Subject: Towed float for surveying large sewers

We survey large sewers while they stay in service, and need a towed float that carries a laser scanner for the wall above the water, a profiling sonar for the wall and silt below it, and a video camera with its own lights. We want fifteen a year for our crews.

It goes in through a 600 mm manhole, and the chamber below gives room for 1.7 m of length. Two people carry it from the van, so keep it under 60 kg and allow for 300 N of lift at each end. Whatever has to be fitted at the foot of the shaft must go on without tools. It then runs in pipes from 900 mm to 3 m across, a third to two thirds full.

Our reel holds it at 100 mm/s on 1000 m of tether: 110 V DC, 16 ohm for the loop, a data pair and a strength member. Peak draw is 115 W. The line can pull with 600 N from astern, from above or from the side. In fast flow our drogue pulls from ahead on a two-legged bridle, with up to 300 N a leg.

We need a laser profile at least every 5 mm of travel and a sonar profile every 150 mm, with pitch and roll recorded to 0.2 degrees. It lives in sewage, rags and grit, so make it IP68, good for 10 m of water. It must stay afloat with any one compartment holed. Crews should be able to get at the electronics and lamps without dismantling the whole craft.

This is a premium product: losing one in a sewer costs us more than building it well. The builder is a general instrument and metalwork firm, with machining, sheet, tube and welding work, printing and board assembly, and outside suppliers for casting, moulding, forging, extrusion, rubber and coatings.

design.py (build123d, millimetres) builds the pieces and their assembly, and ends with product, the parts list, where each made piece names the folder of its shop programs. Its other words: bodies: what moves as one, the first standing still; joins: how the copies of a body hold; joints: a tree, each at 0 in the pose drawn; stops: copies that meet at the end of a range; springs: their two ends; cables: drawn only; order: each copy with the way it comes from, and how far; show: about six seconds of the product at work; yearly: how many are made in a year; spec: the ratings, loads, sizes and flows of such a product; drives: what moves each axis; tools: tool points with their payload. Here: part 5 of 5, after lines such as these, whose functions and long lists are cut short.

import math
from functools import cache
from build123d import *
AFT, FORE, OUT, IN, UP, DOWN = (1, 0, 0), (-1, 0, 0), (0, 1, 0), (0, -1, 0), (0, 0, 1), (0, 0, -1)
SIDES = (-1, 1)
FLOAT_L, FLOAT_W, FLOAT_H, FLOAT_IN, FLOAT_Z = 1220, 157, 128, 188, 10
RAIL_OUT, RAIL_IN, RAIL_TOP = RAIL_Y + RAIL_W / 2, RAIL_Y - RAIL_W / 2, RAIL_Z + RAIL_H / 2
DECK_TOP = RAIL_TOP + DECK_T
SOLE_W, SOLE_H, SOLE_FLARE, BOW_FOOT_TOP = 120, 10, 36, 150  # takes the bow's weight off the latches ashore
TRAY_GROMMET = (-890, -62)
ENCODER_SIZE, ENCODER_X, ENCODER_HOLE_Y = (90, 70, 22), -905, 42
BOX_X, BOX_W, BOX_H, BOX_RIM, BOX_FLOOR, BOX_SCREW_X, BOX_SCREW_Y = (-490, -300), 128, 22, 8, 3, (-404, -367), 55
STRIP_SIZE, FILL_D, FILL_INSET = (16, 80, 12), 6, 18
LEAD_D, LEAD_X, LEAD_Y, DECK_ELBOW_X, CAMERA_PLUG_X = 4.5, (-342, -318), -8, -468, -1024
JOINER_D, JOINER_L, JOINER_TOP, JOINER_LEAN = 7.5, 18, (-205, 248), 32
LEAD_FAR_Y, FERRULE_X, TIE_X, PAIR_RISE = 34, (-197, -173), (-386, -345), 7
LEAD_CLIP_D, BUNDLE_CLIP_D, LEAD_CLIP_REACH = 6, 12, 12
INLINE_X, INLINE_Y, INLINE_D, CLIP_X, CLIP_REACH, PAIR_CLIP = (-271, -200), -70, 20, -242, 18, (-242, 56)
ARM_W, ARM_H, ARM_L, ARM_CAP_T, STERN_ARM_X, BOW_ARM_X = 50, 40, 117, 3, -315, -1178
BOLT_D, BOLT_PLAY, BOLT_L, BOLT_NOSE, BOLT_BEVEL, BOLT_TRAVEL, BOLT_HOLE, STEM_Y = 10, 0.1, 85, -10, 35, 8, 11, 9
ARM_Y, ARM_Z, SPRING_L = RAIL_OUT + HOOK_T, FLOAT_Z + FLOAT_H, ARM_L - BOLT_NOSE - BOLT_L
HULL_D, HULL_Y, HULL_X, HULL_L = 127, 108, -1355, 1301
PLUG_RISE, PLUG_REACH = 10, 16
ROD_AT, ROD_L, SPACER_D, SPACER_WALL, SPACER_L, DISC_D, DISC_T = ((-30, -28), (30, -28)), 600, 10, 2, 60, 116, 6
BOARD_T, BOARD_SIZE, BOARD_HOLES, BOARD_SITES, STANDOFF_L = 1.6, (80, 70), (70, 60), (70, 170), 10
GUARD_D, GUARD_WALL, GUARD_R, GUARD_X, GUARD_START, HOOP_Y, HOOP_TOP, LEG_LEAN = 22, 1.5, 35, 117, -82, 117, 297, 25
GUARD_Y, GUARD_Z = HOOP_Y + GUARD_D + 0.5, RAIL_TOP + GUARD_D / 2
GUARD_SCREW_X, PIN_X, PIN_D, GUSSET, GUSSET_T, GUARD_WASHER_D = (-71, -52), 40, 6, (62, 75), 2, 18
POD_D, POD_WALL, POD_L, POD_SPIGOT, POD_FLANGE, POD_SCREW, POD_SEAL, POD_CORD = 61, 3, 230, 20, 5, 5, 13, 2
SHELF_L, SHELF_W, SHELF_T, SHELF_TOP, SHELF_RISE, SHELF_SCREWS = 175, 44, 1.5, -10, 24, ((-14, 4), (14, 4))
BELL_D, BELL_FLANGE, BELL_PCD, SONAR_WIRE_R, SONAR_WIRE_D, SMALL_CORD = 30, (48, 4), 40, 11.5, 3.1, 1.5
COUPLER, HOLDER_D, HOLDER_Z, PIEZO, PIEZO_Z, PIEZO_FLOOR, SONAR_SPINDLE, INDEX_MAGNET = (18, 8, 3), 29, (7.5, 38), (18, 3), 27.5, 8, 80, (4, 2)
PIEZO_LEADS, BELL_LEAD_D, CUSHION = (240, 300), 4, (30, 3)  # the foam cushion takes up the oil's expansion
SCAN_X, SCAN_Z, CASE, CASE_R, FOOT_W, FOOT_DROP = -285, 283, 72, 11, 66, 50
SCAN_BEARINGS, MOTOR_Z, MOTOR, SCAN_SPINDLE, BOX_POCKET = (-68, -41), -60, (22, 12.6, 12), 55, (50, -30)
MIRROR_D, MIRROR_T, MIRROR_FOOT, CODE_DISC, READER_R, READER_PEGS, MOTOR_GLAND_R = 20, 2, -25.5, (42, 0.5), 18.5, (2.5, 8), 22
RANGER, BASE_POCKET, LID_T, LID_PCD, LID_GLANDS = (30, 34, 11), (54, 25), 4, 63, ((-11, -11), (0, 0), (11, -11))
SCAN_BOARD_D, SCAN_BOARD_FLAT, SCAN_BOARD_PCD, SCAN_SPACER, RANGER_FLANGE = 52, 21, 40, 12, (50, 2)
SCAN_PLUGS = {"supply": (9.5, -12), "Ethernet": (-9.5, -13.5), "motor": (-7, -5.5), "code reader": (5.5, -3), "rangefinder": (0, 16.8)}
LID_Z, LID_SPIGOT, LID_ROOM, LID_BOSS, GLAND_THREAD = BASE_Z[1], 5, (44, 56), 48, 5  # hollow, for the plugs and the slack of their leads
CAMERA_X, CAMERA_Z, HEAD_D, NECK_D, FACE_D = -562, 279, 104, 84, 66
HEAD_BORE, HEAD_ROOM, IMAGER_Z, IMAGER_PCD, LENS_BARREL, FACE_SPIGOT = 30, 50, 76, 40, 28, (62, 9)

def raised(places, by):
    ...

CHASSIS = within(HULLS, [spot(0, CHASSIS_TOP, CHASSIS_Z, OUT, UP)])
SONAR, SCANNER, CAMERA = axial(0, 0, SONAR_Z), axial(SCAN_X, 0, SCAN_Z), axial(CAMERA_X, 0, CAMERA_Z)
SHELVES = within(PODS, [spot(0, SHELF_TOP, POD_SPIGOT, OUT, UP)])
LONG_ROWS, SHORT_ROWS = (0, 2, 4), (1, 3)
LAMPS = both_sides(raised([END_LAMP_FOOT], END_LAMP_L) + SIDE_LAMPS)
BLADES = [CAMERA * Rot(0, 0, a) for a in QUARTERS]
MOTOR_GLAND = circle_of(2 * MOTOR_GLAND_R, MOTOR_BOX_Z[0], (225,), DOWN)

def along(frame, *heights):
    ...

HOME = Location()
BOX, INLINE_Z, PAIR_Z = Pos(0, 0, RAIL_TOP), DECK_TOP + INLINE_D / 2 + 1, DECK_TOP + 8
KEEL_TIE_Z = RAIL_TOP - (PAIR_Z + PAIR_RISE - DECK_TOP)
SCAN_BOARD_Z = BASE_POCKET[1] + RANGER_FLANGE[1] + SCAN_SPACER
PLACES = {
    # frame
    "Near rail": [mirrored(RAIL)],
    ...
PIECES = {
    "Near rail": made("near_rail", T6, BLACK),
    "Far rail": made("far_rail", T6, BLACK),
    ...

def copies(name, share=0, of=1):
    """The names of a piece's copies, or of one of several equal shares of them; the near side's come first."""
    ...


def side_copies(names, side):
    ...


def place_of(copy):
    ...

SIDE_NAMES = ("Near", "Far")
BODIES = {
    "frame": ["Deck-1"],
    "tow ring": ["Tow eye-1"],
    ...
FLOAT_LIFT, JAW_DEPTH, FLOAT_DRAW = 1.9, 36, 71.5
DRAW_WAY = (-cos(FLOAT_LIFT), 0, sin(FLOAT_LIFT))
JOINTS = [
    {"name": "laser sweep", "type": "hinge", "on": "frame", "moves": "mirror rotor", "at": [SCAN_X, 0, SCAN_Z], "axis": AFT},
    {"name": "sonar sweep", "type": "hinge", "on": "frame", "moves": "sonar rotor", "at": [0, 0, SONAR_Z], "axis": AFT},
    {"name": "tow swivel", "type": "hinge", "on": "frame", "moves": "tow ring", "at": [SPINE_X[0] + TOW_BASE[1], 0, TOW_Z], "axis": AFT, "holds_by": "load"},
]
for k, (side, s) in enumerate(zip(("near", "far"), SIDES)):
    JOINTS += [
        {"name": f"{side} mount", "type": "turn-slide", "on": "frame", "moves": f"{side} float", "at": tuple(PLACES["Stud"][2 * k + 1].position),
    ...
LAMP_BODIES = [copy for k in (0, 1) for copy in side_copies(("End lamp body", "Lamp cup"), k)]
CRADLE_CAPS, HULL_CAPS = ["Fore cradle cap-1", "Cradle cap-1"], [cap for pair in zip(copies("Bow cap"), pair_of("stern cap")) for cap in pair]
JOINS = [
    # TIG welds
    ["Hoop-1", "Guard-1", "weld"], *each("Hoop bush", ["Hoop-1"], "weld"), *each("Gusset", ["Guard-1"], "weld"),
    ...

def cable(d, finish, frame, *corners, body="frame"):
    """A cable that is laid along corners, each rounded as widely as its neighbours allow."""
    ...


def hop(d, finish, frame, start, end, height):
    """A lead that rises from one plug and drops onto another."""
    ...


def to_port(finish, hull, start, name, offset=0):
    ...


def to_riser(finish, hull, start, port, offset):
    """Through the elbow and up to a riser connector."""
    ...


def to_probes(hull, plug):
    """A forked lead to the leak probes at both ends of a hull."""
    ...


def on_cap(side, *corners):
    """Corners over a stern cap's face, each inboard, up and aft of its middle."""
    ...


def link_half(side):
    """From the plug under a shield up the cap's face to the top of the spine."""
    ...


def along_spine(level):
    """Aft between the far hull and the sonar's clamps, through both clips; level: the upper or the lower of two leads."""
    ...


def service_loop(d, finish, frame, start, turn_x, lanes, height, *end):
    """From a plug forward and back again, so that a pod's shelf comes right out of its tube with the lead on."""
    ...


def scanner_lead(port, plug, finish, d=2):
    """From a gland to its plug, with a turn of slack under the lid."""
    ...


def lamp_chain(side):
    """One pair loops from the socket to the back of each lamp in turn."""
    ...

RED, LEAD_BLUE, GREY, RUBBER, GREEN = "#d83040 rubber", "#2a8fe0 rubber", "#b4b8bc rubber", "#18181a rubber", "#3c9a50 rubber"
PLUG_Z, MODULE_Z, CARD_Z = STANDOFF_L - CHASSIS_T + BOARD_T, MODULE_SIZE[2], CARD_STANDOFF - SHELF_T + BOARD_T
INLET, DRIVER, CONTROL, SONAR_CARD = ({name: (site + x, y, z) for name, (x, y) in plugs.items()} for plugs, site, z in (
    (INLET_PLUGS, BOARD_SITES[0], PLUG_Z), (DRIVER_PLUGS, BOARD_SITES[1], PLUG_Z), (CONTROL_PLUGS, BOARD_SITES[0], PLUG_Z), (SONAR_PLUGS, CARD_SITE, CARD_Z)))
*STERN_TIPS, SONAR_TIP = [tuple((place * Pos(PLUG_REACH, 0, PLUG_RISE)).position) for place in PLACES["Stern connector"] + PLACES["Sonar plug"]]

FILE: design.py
BOX_LANE = (BOX_SCREW_Y - LEAD_CLIP_REACH, RAIL_TOP - BOX_H - LEAD_CLIP_D / 2 - 1)
RISER_TIPS = [tuple(place.position) for place in raised(PLACES["Riser connector"], 26)]
GLAND_TIPS = [tuple(place.position) for place in raised(PLACES["Gland"] + PLACES["Motor gland"], 9)]
JOINERS = [[tuple(place.position) for place in along(frame, -8, 0, JOINER_L, JOINER_L + 16)] for frame in PLACES["Lead connector"]]
Y_TIPS = [tuple((place * Pos(24, 0, 4)).position) for place in PLACES["Lamp plug"]]
STRIP_Z, MOTOR_PORT = RAIL_TOP - STRIP_SIZE[2] + 3, tuple(MOTOR_GLAND[0].position)[:2]
CABLES = [
    # on deck
    cable(7, GREY, HOME, (-474, -62, 228), (-450, -62, 228), (-447, -56, 186), (-424, 34, 194), (-366, 22, 194), (-358, INLINE_Y, INLINE_Z),
        (INLINE_X[0], INLINE_Y, INLINE_Z)),
    cable(7, RUBBER, HOME, (INLINE_X[1], INLINE_Y, INLINE_Z), (-150, INLINE_Y, INLINE_Z + 2), (-85, -90, 192), (-55, *RISER_TIPS[1][1:]), RISER_TIPS[1]),
    cable(5, GREY, HOME, Y_TIPS[0], (-530, -63, 270), (-492, -76, 268), (-492, -78, 188), (-510, 0, 189), (-492, 78, 188), (-492, 76, 268), (-530, 63, 270),
        Y_TIPS[1]),
    cable(5, RUBBER, HOME, (-450, 3, 196), (-432, 3, 198), (-432, PAIR_CLIP[1] + 3, PAIR_Z + PAIR_RISE), (-315, PAIR_CLIP[1] + 3, PAIR_Z + PAIR_RISE),
        (-280, PAIR_CLIP[1] + 3, PAIR_Z), (-145, PAIR_CLIP[1] + 3, PAIR_Z), (-90, 86, 195), RISER_TIPS[3]),
    cable(5, RUBBER, HOME, (-450, -3, 196), (-426, -3, 200), (-426, PAIR_CLIP[1] - 3, PAIR_Z + PAIR_RISE), (-315, PAIR_CLIP[1] - 3, PAIR_Z + PAIR_RISE),
        (-280, PAIR_CLIP[1] - 3, PAIR_Z), (-145, PAIR_CLIP[1] - 3, PAIR_Z), (-95, 58, 188), (-56, *RISER_TIPS[2][1:]), RISER_TIPS[2]),
    *[cable(LEAD_D, finish, HOME, tip, (joiner[0][0], *tip[1:]), *joiner, (-245, y, 208), (-300, y, 206), (x, LEAD_Y, 203), (x, LEAD_Y, STRIP_Z - 8),
        (BOX_SCREW_X[0] + 8, LEAD_Y + fan, STRIP_Z))
      for finish, tip, joiner, x, y, fan in ((LEAD_BLUE, GLAND_TIPS[0], JOINERS[0], LEAD_X[1], -22, -17), (RED, GLAND_TIPS[2], JOINERS[1], LEAD_X[0], 18, 13))],
    *[cable(LEAD_D, finish, HOME, (-474, 62 + side, 228 + side), (-440, 62 + side, z), (-400, 46 + side, z - 4), (x, LEAD_FAR_Y, z - 6),
        (x, LEAD_FAR_Y, RAIL_TOP - 2), (x, LEAD_FAR_Y, STRIP_Z - 8), (BOX_SCREW_X[0] + 8, y, STRIP_Z))
      for finish, side, x, y, z in ((LEAD_BLUE, 2, LEAD_X[1], 35, 218), (RED, -2, LEAD_X[0], 25, 211))],
    cable(3, RUBBER, HOME, GLAND_TIPS[3], (-346, *GLAND_TIPS[3][1:]), (-346, 22, 223), (-236, 22, 223), (-222, 0, 226), (-202, 0, 240), (-202, *GLAND_TIPS[1][1:]),
        GLAND_TIPS[1]),
    cable(LEAD_D, RUBBER, HOME, (CAMERA_X - POD_L - POD_FLANGE - 26, 0, CAMERA_Z), (-860, 0, CAMERA_Z - 4), (*TRAY_GROMMET, 272), (*TRAY_GROMMET, 196),
        (TRAY_GROMMET[0], -ENCODER_SIZE[1] / 2, 196)),
    cable(LEAD_D, RUBBER, HOME, (-920, ENCODER_SIZE[1] / 2, 202), (-920, 138, 211), (-945, 100, 256), (-1000, 20, 276), (-1062, 0, 268),
        (CAMERA_PLUG_X - 25, 0, DECK_TOP + 60)),
    *[cable(2, "#dcdcb0 plastic", HOME, (GUARD_SCREW_X[1] + 5, s * HOOP_Y, 210), (5, s * 128, z), (PIN_X + 14, s * GUARD_Y, GUARD_Z + 31))
        for s, z in zip(SIDES, (238, 216))],
    # between the hulls: link, camera and sonar leads rise out of the shields and run in clips above the water; the sonar's drops to its plug in the pod's lee
    cable(6, RUBBER, HOME, *link_half(0), *link_half(1)[::-1]),
    cable(5, RUBBER, HOME, (CAMERA_PLUG_X, 0, DECK_TOP - 10), (CAMERA_PLUG_X, 0, 145), (-985, 0, 145), (-955, 0, KEEL_TIE_Z), (-560, 0, KEEL_TIE_Z), (BOX_X[0] - 15, *BOX_LANE),
        (BOX_X[1] - 5, *BOX_LANE), *along_spine(1), *on_cap(1, (67, 15, 8), (42, -7, 8)), STERN_TIPS[2]),
    cable(5, RUBBER, HOME, SONAR_TIP, (*SONAR_TIP[:2], 100), *along_spine(-1),
        *on_cap(1, (66, 10, 6), (49.5, -21, 4), (38.5, -38.5, 4), (20, -52, 5), (-9, -55, PLUG_RISE)), STERN_TIPS[3]),
    *[cable(2, finish, HOME, (DECK_ELBOW_X, y, DECK_TOP - 10), (DECK_ELBOW_X, y, STRIP_Z), (BOX_SCREW_X[0] - 8, 5 * y, STRIP_Z))
        for finish, y in ((RED, 1), (LEAD_BLUE, -1))],
    # near hull
    to_riser(RED, 0, INLET["tether"], 0, 0), to_port(GREEN, 0, DRIVER["link"], "link", -2.5), to_port(RED, 0, (410, 20, MODULE_Z), "link", 2.5),
    to_port(LEAD_BLUE, 0, INLET["link"], "link"),
    hop(3, RED, CHASSIS[0], INLET["lamp converter"], (250, -18, MODULE_Z), 36), hop(3, RED, CHASSIS[0], INLET["instrument converter"], (360, 8, MODULE_Z), 42),
    hop(3, RED, CHASSIS[0], (300, -8, MODULE_Z), DRIVER["supply"], 40), to_riser(RED, 0, DRIVER["near lamps"], 1, -2.5),
    to_riser(RED, 0, DRIVER["far lamps"], 1, 2.5),
    # far hull
    to_port(RED, 1, CONTROL["supply"], "link", -2.5), to_port(GREEN, 1, CONTROL["link"], "link"), to_port(LEAD_BLUE, 1, (300, -18, MODULE_Z), "link", 2.5),
    to_port(LEAD_BLUE, 1, (170, 26, PLUG_Z), "camera", 2), to_port(RED, 1, CONTROL["camera"], "camera", -2), to_port(GREEN, 1, CONTROL["sonar"], "sonar"),
    hop(2, RED, CHASSIS[1], CONTROL["switch"], (136, -16, PLUG_Z), 22), hop(2, RED, CHASSIS[1], CONTROL["modem"], (260, 10, MODULE_Z), 40),
    hop(2, GREEN, CHASSIS[1], CONTROL["inclinometer"], (360, 18, MODULE_Z), 42),
    hop(3, LEAD_BLUE, CHASSIS[1], (204, 0, PLUG_Z), (250, 0, MODULE_Z), 34), to_riser(LEAD_BLUE, 1, (204, 12, PLUG_Z), 1, 2),
    to_riser(RED, 1, CONTROL["scanner"], 0, -2),
    *to_probes(0, DRIVER["leak probe"]), *to_probes(1, CONTROL["leak probe"]),
    # pods
    *[cable(2.5, RED, frame, (-19, 0, -SHELF_TOP), (14, 0, -SHELF_TOP), (20, 0, 22), (*SONAR_CARD["supply"][:2], 22), SONAR_CARD["supply"])
        for frame in SHELVES],
    hop(1.5, GREEN, SHELVES[0], SONAR_CARD["transceiver"], (120, -8, 14), 22),
    service_loop(1.5, RED, SHELVES[0], SONAR_CARD["motor"], 20, (-6, 6), 32, (180, 0.8, 20.5), (209, 0.8, 20.5)),
    *[service_loop(0.6, finish, SHELVES[0], (160, k * 0.3, 14), 50, (-10 + k * 0.3, -16 - k * 0.3), 27, (180, k * 0.3 - 1, 20.5), (204, k * 0.3 - 1, 21),
        (230, k * 0.3, 21.5), (259, k * 0.3, 21.5), (259, k * 0.3, 19)) for k, finish in zip(SIDES, (RED, RUBBER))],
    *[service_loop(0.6, finish, SHELVES[0], (x + 2 * k, y, z), 20, (16 + 0.8 * k, 10 - 0.8 * k), 26, (180, 0.8 * k, 19.4), (205 + k, 0.8 * k, 19.4), (205 + k, 10, 10),
            (205 + k, 0.8 * k, -1.3), (247.5, 0.8 * k, -1.5))
      for x, y, z in [SONAR_CARD["index"]] for k, finish in zip((-1, 0, 1), (RED, GREEN, RUBBER))],
    *[cable(0.6, finish, SONAR * Rot(0, 0, angle), (COUPLER[0] / 2, 0, HOLDER_Z[0] - 1.2), (SONAR_WIRE_R, 0, HOLDER_Z[0] - 1.2),
        (SONAR_WIRE_R, 0, PIEZO_Z - 6.5), body="sonar rotor")
      for finish, angle in zip((RED, RUBBER), PIEZO_LEADS)],
    service_loop(2, GREY, SHELVES[1], (97, 0, CARD_Z), 16, (-7, 7), 29, (200, 0, -SHELF_TOP), (POD_L - POD_SPIGOT + IMAGER_Z, 0, -SHELF_TOP)),
    # scanner
    scanner_lead(LID_GLANDS[0], "Ethernet", LEAD_BLUE), scanner_lead(LID_GLANDS[2], "supply", RED),
    scanner_lead(LID_GLANDS[1], "motor", RUBBER, 1.2), scanner_lead(LID_GLANDS[1], "code reader", GREEN, 1),
    cable(1.5, GREY, SCANNER, (0, RANGER[1] / 2, BASE_POCKET[1] + 6), (0, SCAN_BOARD_FLAT + 3.5, BASE_POCKET[1] + 6), (0, SCAN_BOARD_FLAT + 3.5, SCAN_BOARD_Z + 4),
        (0, SCAN_BOARD_FLAT - 1, LID_Z - 4), (*SCAN_PLUGS["rangefinder"], LID_Z), (*SCAN_PLUGS["rangefinder"], SCAN_BOARD_Z + BOARD_T)),
    cable(1.2, RED, SCANNER, (*MOTOR_PORT, -49), (*MOTOR_PORT, -27.5), (-6.5, -6.5, -27.5), (-6.5, -6.5, MOTOR_Z + MOTOR[2])),
    cable(1, GREEN, SCANNER, (*MOTOR_PORT, -49), (*MOTOR_PORT, -28.5), (-20, 8, -28.5), (-6, READER_R, -28.8)),
    *lamp_chain(0), *lamp_chain(1),
]


# ---------------------------------------------------------------- order of assembly

def put(names, way=UP, travel=60, **more):
    return [{"put": [names] if isinstance(names, str) else names, "from": way, "travel": travel, **more}]


def fit(name, share=0, of=1, travel=40, sense=1):
    """Each copy comes in along its own axis; those that come the same way share a step."""
    steps = {}
    for copy in copies(name, share, of):
        steps.setdefault(tuple(round(sense * v, 4) + 0 for v in Plane(place_of(copy)).z_dir), []).append(copy)
    return [step for way, names in steps.items() for step in put(names, way, travel)]


def stretched(*names):
    """O-rings are stretched into their grooves and grommets squeezed into their holes; "opened" is the nearest word"""
    return [{"put": list(names), "in_place": "opened"}]


def poured(*names):
    return [{"put": list(names), "in_place": "poured"}]


def group(name, *steps):
    return [{"group": name, "steps": [step for some in steps for step in some]}]


def grouped(name, way, travel, *steps, **more):
    return group(name, *steps) + put("@" + name, way, travel, **more)


def hull_steps(k):
    n, seals = k + 1, copies("Hull seal", k, 2)
    boards = ["Inlet board-1", "Lamp driver board-1"] if k == 0 else ["Control board-1", "Ethernet switch-1"]
    modules = ["Lamp converter-1", "Instrument converter-1"] if k == 0 else ["Tether modem-1", "Inclinometer-1"]
    discs, pads, bushes, collars, probes = (copies(name, k, 2) for name in ("Tray disc", "Shock pad", "Rod bush", "Seal collar", "Leak probe"))
    sockets = copies("Stern connector")[:1] if k == 0 else copies("Stern connector")[1:]
    return [
        put(f"Hull tube-{n}"), put(collars[0], FORE), put(collars[1], AFT),
        *[grouped(f"strap {j}", FORE, HULL_L, put(f"Hull strap-{j}"), put(f"Strap nut-{j}", DOWN, 10), put(f"Strap liner-{j}", FORE))
            for j in (2 * k + 2, 2 * k + 1)],
        grouped(f"tray {n}", FORE, 660, put(f"Bow cap-{n}"), stretched(*seals[:2]), put(probes[0], AFT),
            fit("Tray rod", k, 2), fit("Rod spacer", k, 2, ROD_L),
                put(bushes[:2], AFT, ROD_L), put(discs[0], AFT, ROD_L), put(pads[0], AFT, ROD_L),
                grouped(f"chassis {n}", AFT, ROD_L, put(f"Chassis-{n}"), fit("Board standoff", k, 2, 15, -1), fit("Module nut", k, 2, 10), put(boards),
                    fit("Board screw", k, 2),
                        put(modules), fit("Module screw", k, 2), put(f"Desiccant-{n}"), put(copies("Rod sleeve", k, 2), DOWN)),
                put(pads[1], AFT), put(discs[1], AFT), put(bushes[2:], AFT), fit("Rod nut", k, 2)),
        grouped(f"stern cap {n}", AFT, 60, put(f"{SIDE_NAMES[k]} stern cap-1"), stretched(*seals[2:]), put(probes[1], FORE), put(sockets, AFT),
                grouped(f"elbow {n}", AFT, 60, put(f"Elbow-{n}"), fit("Elbow nut", k, 2, 25, -1), stretched(*copies("Elbow seal", k, 2))),
                put(f"Riser-{n}"), fit("Riser connector", k, 2), put(f"Purge valve-{n}"), put(f"Cap wing-{n}", AFT), fit("Wing screw", k, 2)),
        fit("Cap screw", k, 2),
    ]


def rail_steps(k):
    return [put(f"{SIDE_NAMES[k]} rail-1"), *[fit(name, k, 2, 70)
        for name in ("Small rivet nut", "Large rivet nut", "Spare screw", "Blanking screw", "Stud", "Stud washer", "Stud screw")]]


def bearing(n, way):
    return put([f"Bearing outer ring-{n}", f"Bearing inner ring-{n}"], way)


def pod_steps(k, cap, connector, board, *more):
    return [put(cap), stretched(f"Pod seal-{2 * k + 1}"), fit(connector),
            grouped(f"shelf {k + 1}", AFT, 30, put(f"Shelf-{k + 1}"), fit("Card standoff", k, 2, 15, -1)), fit("Shelf screw", k, 2, 15), put(board),
            fit("Card screw", k, 2), *more]


def lamp_steps(k):
    """Each heat strap is hung on one cup and the others pass through it; the nuts are tightened before the cups' glue sets.
    The chain is soldered and potted while the lamps are still open."""
    lamps = [(n + 1, tuple(Plane(LAMPS[n]).z_dir)) for n in range(11 * k, 11 * k + 11)]

    def body(n, way):
        return grouped(f"lamp {n}", way, 40, put(LAMP_BODIES[n - 1]), put(f"Lamp board-{n}", way, 20))

    def file(strap, first, count):
        steps = []
        for j, (n, way) in enumerate(lamps[first:first + count]):
            inward = tuple(-v for v in way)
            steps += body(n, way) + (put(strap, inward, 15) if j == 0 else []) + put(f"Cup nut-{n - k - 1}", inward, 12)
        return steps

    return [put(f"{SIDE_NAMES[k]} panel-1"), fit("Tab insert", k, 2), body(*lamps[0]),
            *[file(f"{SIDE_NAMES[k]} {kind} heat strap-{j + 1}", 1 + 5 * j + skip, len(rows))
                for j in (0, 1) for kind, skip, rows in (("long", 0, LONG_ROWS), ("short", len(LONG_ROWS), SHORT_ROWS))],
            fit("Lamp socket", k, 2), put(f"Socket nut-{k + 3}", FORE, 12), poured(*side_copies(("Lamp potting", "End lamp potting"), k)),
            *[put(f"{name}-{n}", way, 30) for n, way in lamps for name in ("Lens", "Lens seal", "Bezel")], fit("Lamp plug", k, 2)]


def float_steps(k):
    side, n = SIDE_NAMES[k], k + 1

    def arm(end, j, *bushes):
        return grouped(f"{side} {end} arm", UP, 40, put(f"{side} {end} arm-1"), *bushes, put(f"{side} {end} hook-1", (0, -SIDES[k], 0)),
            fit("Hook screw", j, 4, 15), fit("Eye bolt", j, 4))
    return [
        put(f"{side} trough-1"), put(f"Former-{n}", UP, FLOAT_H), fit("Former rivet", k, 2), put(f"Transom-{n}", AFT), put(f"Bow plate-{n}", FORE),
        put(f"{side} core-1", UP, FLOAT_H),
        grouped(f"{side} lid", UP, 50, put(f"{side} lid-1"), put(copies("Hard point", k, 2), DOWN)), fit("Lid rivet", k, 2),
        arm("bow", 2 * k, fit("Short latch bush", k, 2, 20, -1), fit("Long latch bush", k, 2, ARM_L)), arm("stern", 2 * k + 1), fit("Arm screw", k, 2, 50),
    ]


def hook_on(k):
    """The stern jaw is slid onto its stud with the bow raised; the bow is then lowered, and the latch goes in from the arm's tip."""
    stud, n, out = PLACES["Stud"][2 * k + 1].position, k + 1, (0, SIDES[k], 0)
    return [{"put": [f"@{SIDE_NAMES[k]} float"], "turn": {"at": tuple(stud), "axis": OUT, "angle": FLOAT_LIFT},
        "path": [[JAW_DEPTH * v for v in DRAW_WAY], [0, SIDES[k] * 60, 0]]},
            *put(f"Latch bolt-{n}", out, ARM_L + 20), *put(f"Latch stem-{n}"), *put(f"Latch knob-{n}"), *put(f"Latch spring-{n}", out, ARM_L),
            *put(copies("Arm cap", k, 2), out), *fit("Arm cap screw", k, 2)]


SONAR_STEPS = [
    put("Sonar body-1"), stretched("Pod seal-2", "Boot seal-1"), put("Stepper stator-1", FORE),
    grouped("sonar spindle", FORE, 100, put("Sonar spindle-1"), put("Sonar hub-1", FORE), put("Stepper rotor-1", FORE), bearing(1, FORE), bearing(2, AFT)),
    grouped("sonar bell", FORE, 30, put("Sonar bell-1"), stretched("Bell seal-1"), put("Wave washer-1", AFT)), fit("Bell screw"),
    put(["Coupler stator-1", "Index switch-1"], AFT), put("Sonar sleeve-1", AFT),
    grouped("transducer", AFT, 30, put("Transducer holder-1"), put(["Coupler rotor-1", "Index magnet-1"], FORE), fit("Transducer")), fit("Holder screw"),
    grouped("boot", AFT, 60, put("Sonar boot-1"), put("Oil cushion-1", FORE)), fit("Boot screw"), poured("Bell potting-1"),
    fit("Filler screw"),  # after 25 ml of castor oil have gone in under vacuum; the oil isn't drawn
    put("Cage-1", AFT), put("Sonar pod-1", FORE),
    grouped("sonar electronics", FORE, POD_L, *pod_steps(0, "Sonar cap-1", "Sonar plug", "Sonar board-1", put("Sonar transceiver-1"), fit("Transceiver screw"))),
    fit("Pod screw", 0, 2),
    grouped("spine", UP, 60, put("Spine-1"), put("Upper clamp-1", FORE), put("Upper clamp-2", AFT), put(["Spine screw-1", "Spine screw-2"], FORE),
        put("Spine screw-3", AFT)),
    put(copies("Lower clamp"), DOWN), fit("Clamp screw"), put("Skid-1", AFT, 130), fit("Skid screw"), put("Spine screw-4", AFT),
    fit("Bundle clip"), put("Lead clip-1"), put(copies("Lead clip screw")[:2], OUT), put("Lead clip screw-3"),  # the leads are laid in as it is hung
]
SCANNER_STEPS = [
    put("Motor box-1"), fit("Motor gland"),
    grouped("mirror motor", FORE, 50, put("Motor can-1"), put("Wave washer-2", AFT), bearing(3, AFT), put("Mirror stator-1", AFT),
            grouped("mirror spindle", AFT, 60, put("Mirror spindle-1"), put("Scanner hub-1", FORE), put("Mirror rotor-1", FORE), bearing(4, AFT)),
            put("Motor bell-1", AFT), put("Lead bush-1", AFT)),
    put("Code reader-1", AFT), put("Mirror sleeve-1", AFT),
    grouped("mirror", AFT, 40, put("Mirror holder-1"), put("Code disc-1", FORE), fit("Mirror")), fit("Mirror screw", travel=10),
    grouped("window", AFT, 50, put("Scan window-1"), stretched("Window seal-1", "Small window seal-1")), put("Window ring-1", AFT), fit("Window screw"),
    grouped("scanner base", AFT, 30, put("Scanner base-1"), put("Rangefinder-1", AFT), fit("Scanner spacer"), put("Scanner board-1", AFT),
        fit("Scanner board screw"),
            grouped("scanner lid", AFT, 30, put("Scanner lid-1"), stretched("Lid seal-1")), fit("Gland"), put("Scanner nose-1", AFT),
            fit("Nose screw")),
]
CAMERA_STEPS = [
    put("Camera head-1"), stretched("Pod seal-4"), put("Imager-1", AFT), fit("Imager screw", travel=50),
    grouped("camera face", AFT, 50, put("Camera face-1"), stretched("Face seal-1"), put("Dome-1", AFT), put("Dome seal-1", AFT), put("Dome ring-1", AFT)),
    fit("Face screw"),
    *[grouped(f"prong {k + 1}", tuple(Plane(blade).y_dir), 20, put(f"Prong blade-{k + 1}"), put(f"Prong-{k + 1}", tuple(Plane(blade).y_dir)))
        for k, blade in enumerate(BLADES)],
    fit("Blade screw"), put("Camera barrel-1", FORE),
    grouped("camera electronics", FORE, POD_L, *pod_steps(1, "Camera cap-1", "Pod connector", "Image processor-1")), fit("Pod screw", 1, 2),
    put(copies("Cradle"), DOWN), put(CRADLE_CAPS), fit("Cradle screw"),
]
DECK_STEPS = [
    put("Deck-1"), stretched(*copies("Deck grommet")), put(["Deck elbow-1", "Camera plug-1"]), put(copies("Socket nut")[:2], DOWN),
    put("Terminal strip-1", DOWN),  # wired now to the deck elbow and to four tails that end in plugs above the deck
    put("Junction box-1", DOWN, 30), fit("Box screw"), poured("Box gel-1"), put(copies("Lead clip")[1:], DOWN), put(copies("Lead clip screw")[3:], DOWN),
    grouped("inline", UP, 30, put("Inline connector-1"), put("Large clip-1", FORE)), put("Small clip-1"), fit("Cable tie"), fit("Clip screw"), fit("Clip nut"),
    put("Twin ferrule-1"),  # crimped on the black pair, which alone holds it
    put(copies("Tray bar") + ["Video encoder-1", "Scanner post-1"]), fit("Encoder screw"), fit("Encoder nut"), put("Tray cover-1"), fit("Tray screw"),
    stretched("Tray grommet-1"),
    grouped("camera", UP, 60, *CAMERA_STEPS), fit("Foot screw"),
    put("Scanner channel-1"), fit("Post screw"), put("Scanner brace-1"), fit("Brace screw"), grouped("scanner", UP, 40, *SCANNER_STEPS), fit("Channel screw"),
    fit("Gap pad"),
]
ORDER = [
    put(copies("Saddle")), *[grouped(f"hull {k + 1}", DOWN, 120, *hull_steps(k)) for k in (0, 1)], fit("Strap screw", travel=50),
    *[grouped(f"rail {k + 1}", UP, 40, *rail_steps(k)) for k in (0, 1)], fit("Strap washer"), fit("Strap bolt", travel=75),
    grouped("sonar", AFT, 360, *SONAR_STEPS), fit("Hanger screw"), put(copies("Plug shield"), AFT), fit("Shield screw"),
    put(["Tow stud-1", "Tow eye-1"], AFT), fit("Tow washer"), fit("Tow nut"),
    put("Bow foot-1", DOWN, BOW_FOOT_TOP), fit("Bow foot screw", travel=55), fit("Bow foot washer"), fit("Bow foot nut"),
    grouped("deck", UP, 60, *DECK_STEPS), fit("Deck screw"), fit("Lead connector", travel=10),
    *[group(f"panel {k + 1}", *lamp_steps(k)) + [{"put": [f"@panel {k + 1}"], "path": [[0, 0, 1], [0, s * 120, 0]]}] for k, s in enumerate(SIDES)],
    *[put(copies("Tab", k, 2), (0, s, 0)) for k, s in enumerate(SIDES)], fit("Upper tab screw"), fit("Lower tab screw"),
    put("Hood cover-1", UP, 40), fit("Cover screw"), put("Lead cowl-1"), fit("Cowl screw"),
    put("Crossbar-1"), put("Crossbar bush-1", IN), put("Crossbar bush-2", OUT), fit("Crossbar washer"), fit("Crossbar screw", travel=45),
    grouped("guard", AFT, 220, put("Guard-1"), put("Hoop-1"), fit("Hoop bush"), put(copies("Gusset"), FORE)), fit("Guard washer"), fit("Guard screw"),
    fit("Lock pin"),
    *[group(f"{SIDE_NAMES[k]} float", *float_steps(k)) + hook_on(k) for k in (0, 1)],
]

product = {
    "name": "Towed sewer survey float with laser scanner, sonar and camera",
    "yearly": 15,
    "pieces": PIECES,
    "bodies": BODIES,
    "joins": JOINS,
    "joints": JOINTS,
    "drives": [
        {"joint": "laser sweep", "by": ["Mirror stator-1", "Mirror rotor-1"], "rated": 0.005, "peak": 0.015, "speed": 14400, "brake": False},
        {"joint": "sonar sweep", "by": ["Stepper stator-1", "Stepper rotor-1"], "rated": 0.025, "peak": 0.04, "speed": 360, "brake": False},
    ],
    # the points that sweep; neither carries a load
    "tools": [{"on": "Mirror-1", "at": [SCAN_X, 0, SCAN_Z], "payload_kg": 0},
        {"on": "Transducer-1", "at": tuple(PLACES["Transducer"][0].position), "payload_kg": 0}],
    "springs": [{"copy": f"Latch spring-{k + 1}", "from": [f"{side} bolt", tuple(place.position)],
        "to": [f"{side} float", tuple((place * Pos(0, 0, SPRING_L)).position)]}
                for k, (side, place) in enumerate(zip(("near", "far"), PLACES["Latch spring"]))],
    "stops": [{"joint": f"{side.lower()} latch", "at": at, "between": [f"Latch stem-{k + 1}", f"{side} bow arm-1"]} for k, side in enumerate(SIDE_NAMES)
        for at in (0, BOLT_TRAVEL)]
    + [{"joint": f"{side.lower()} mount.slide", "at": FLOAT_DRAW, "between": [f"{side} bow hook-1", "Crossbar-1"]} for side in SIDE_NAMES],
    "cables": CABLES,
    "order": [step for steps in ORDER for step in steps],
    "show": [
        {"light": True, "seconds": 0.5},
        {"move": {"laser sweep": 2880, "sonar sweep": 1080}, "seconds": 3, "steady": True},
        {"move": {"near latch": BOLT_TRAVEL, "far latch": BOLT_TRAVEL}, "seconds": 0.5},
        {"move": {"near mount.turn": FLOAT_LIFT, "far mount.turn": FLOAT_LIFT}, "seconds": 0.8},
        {"move": {"near mount.turn": 0, "far mount.turn": 0}, "seconds": 0.8},
        {"move": {"near latch": 0, "far latch": 0}, "seconds": 0.4},
    ],
    # Two people carry it, by crossbar and hoop. At a manhole the line pulls on the tow eye from above or from the side.
    "spec": {"grams": 46000, "volts": 110, "watts": 115, "ip": 68,
             "loads": [*[{"on": "Tow eye-1", "newtons": 600, "way": way} for way in (AFT, UP, OUT)],
                       *[{"on": eye, "newtons": 300, "way": FORE} for eye in copies("Eye bolt")[::2]],
                       {"on": "Crossbar-1", "newtons": 300, "way": UP}, {"on": "Hoop-1", "newtons": 300, "way": UP, "at": [GUARD_X, 0, HOOP_TOP]}]},
}
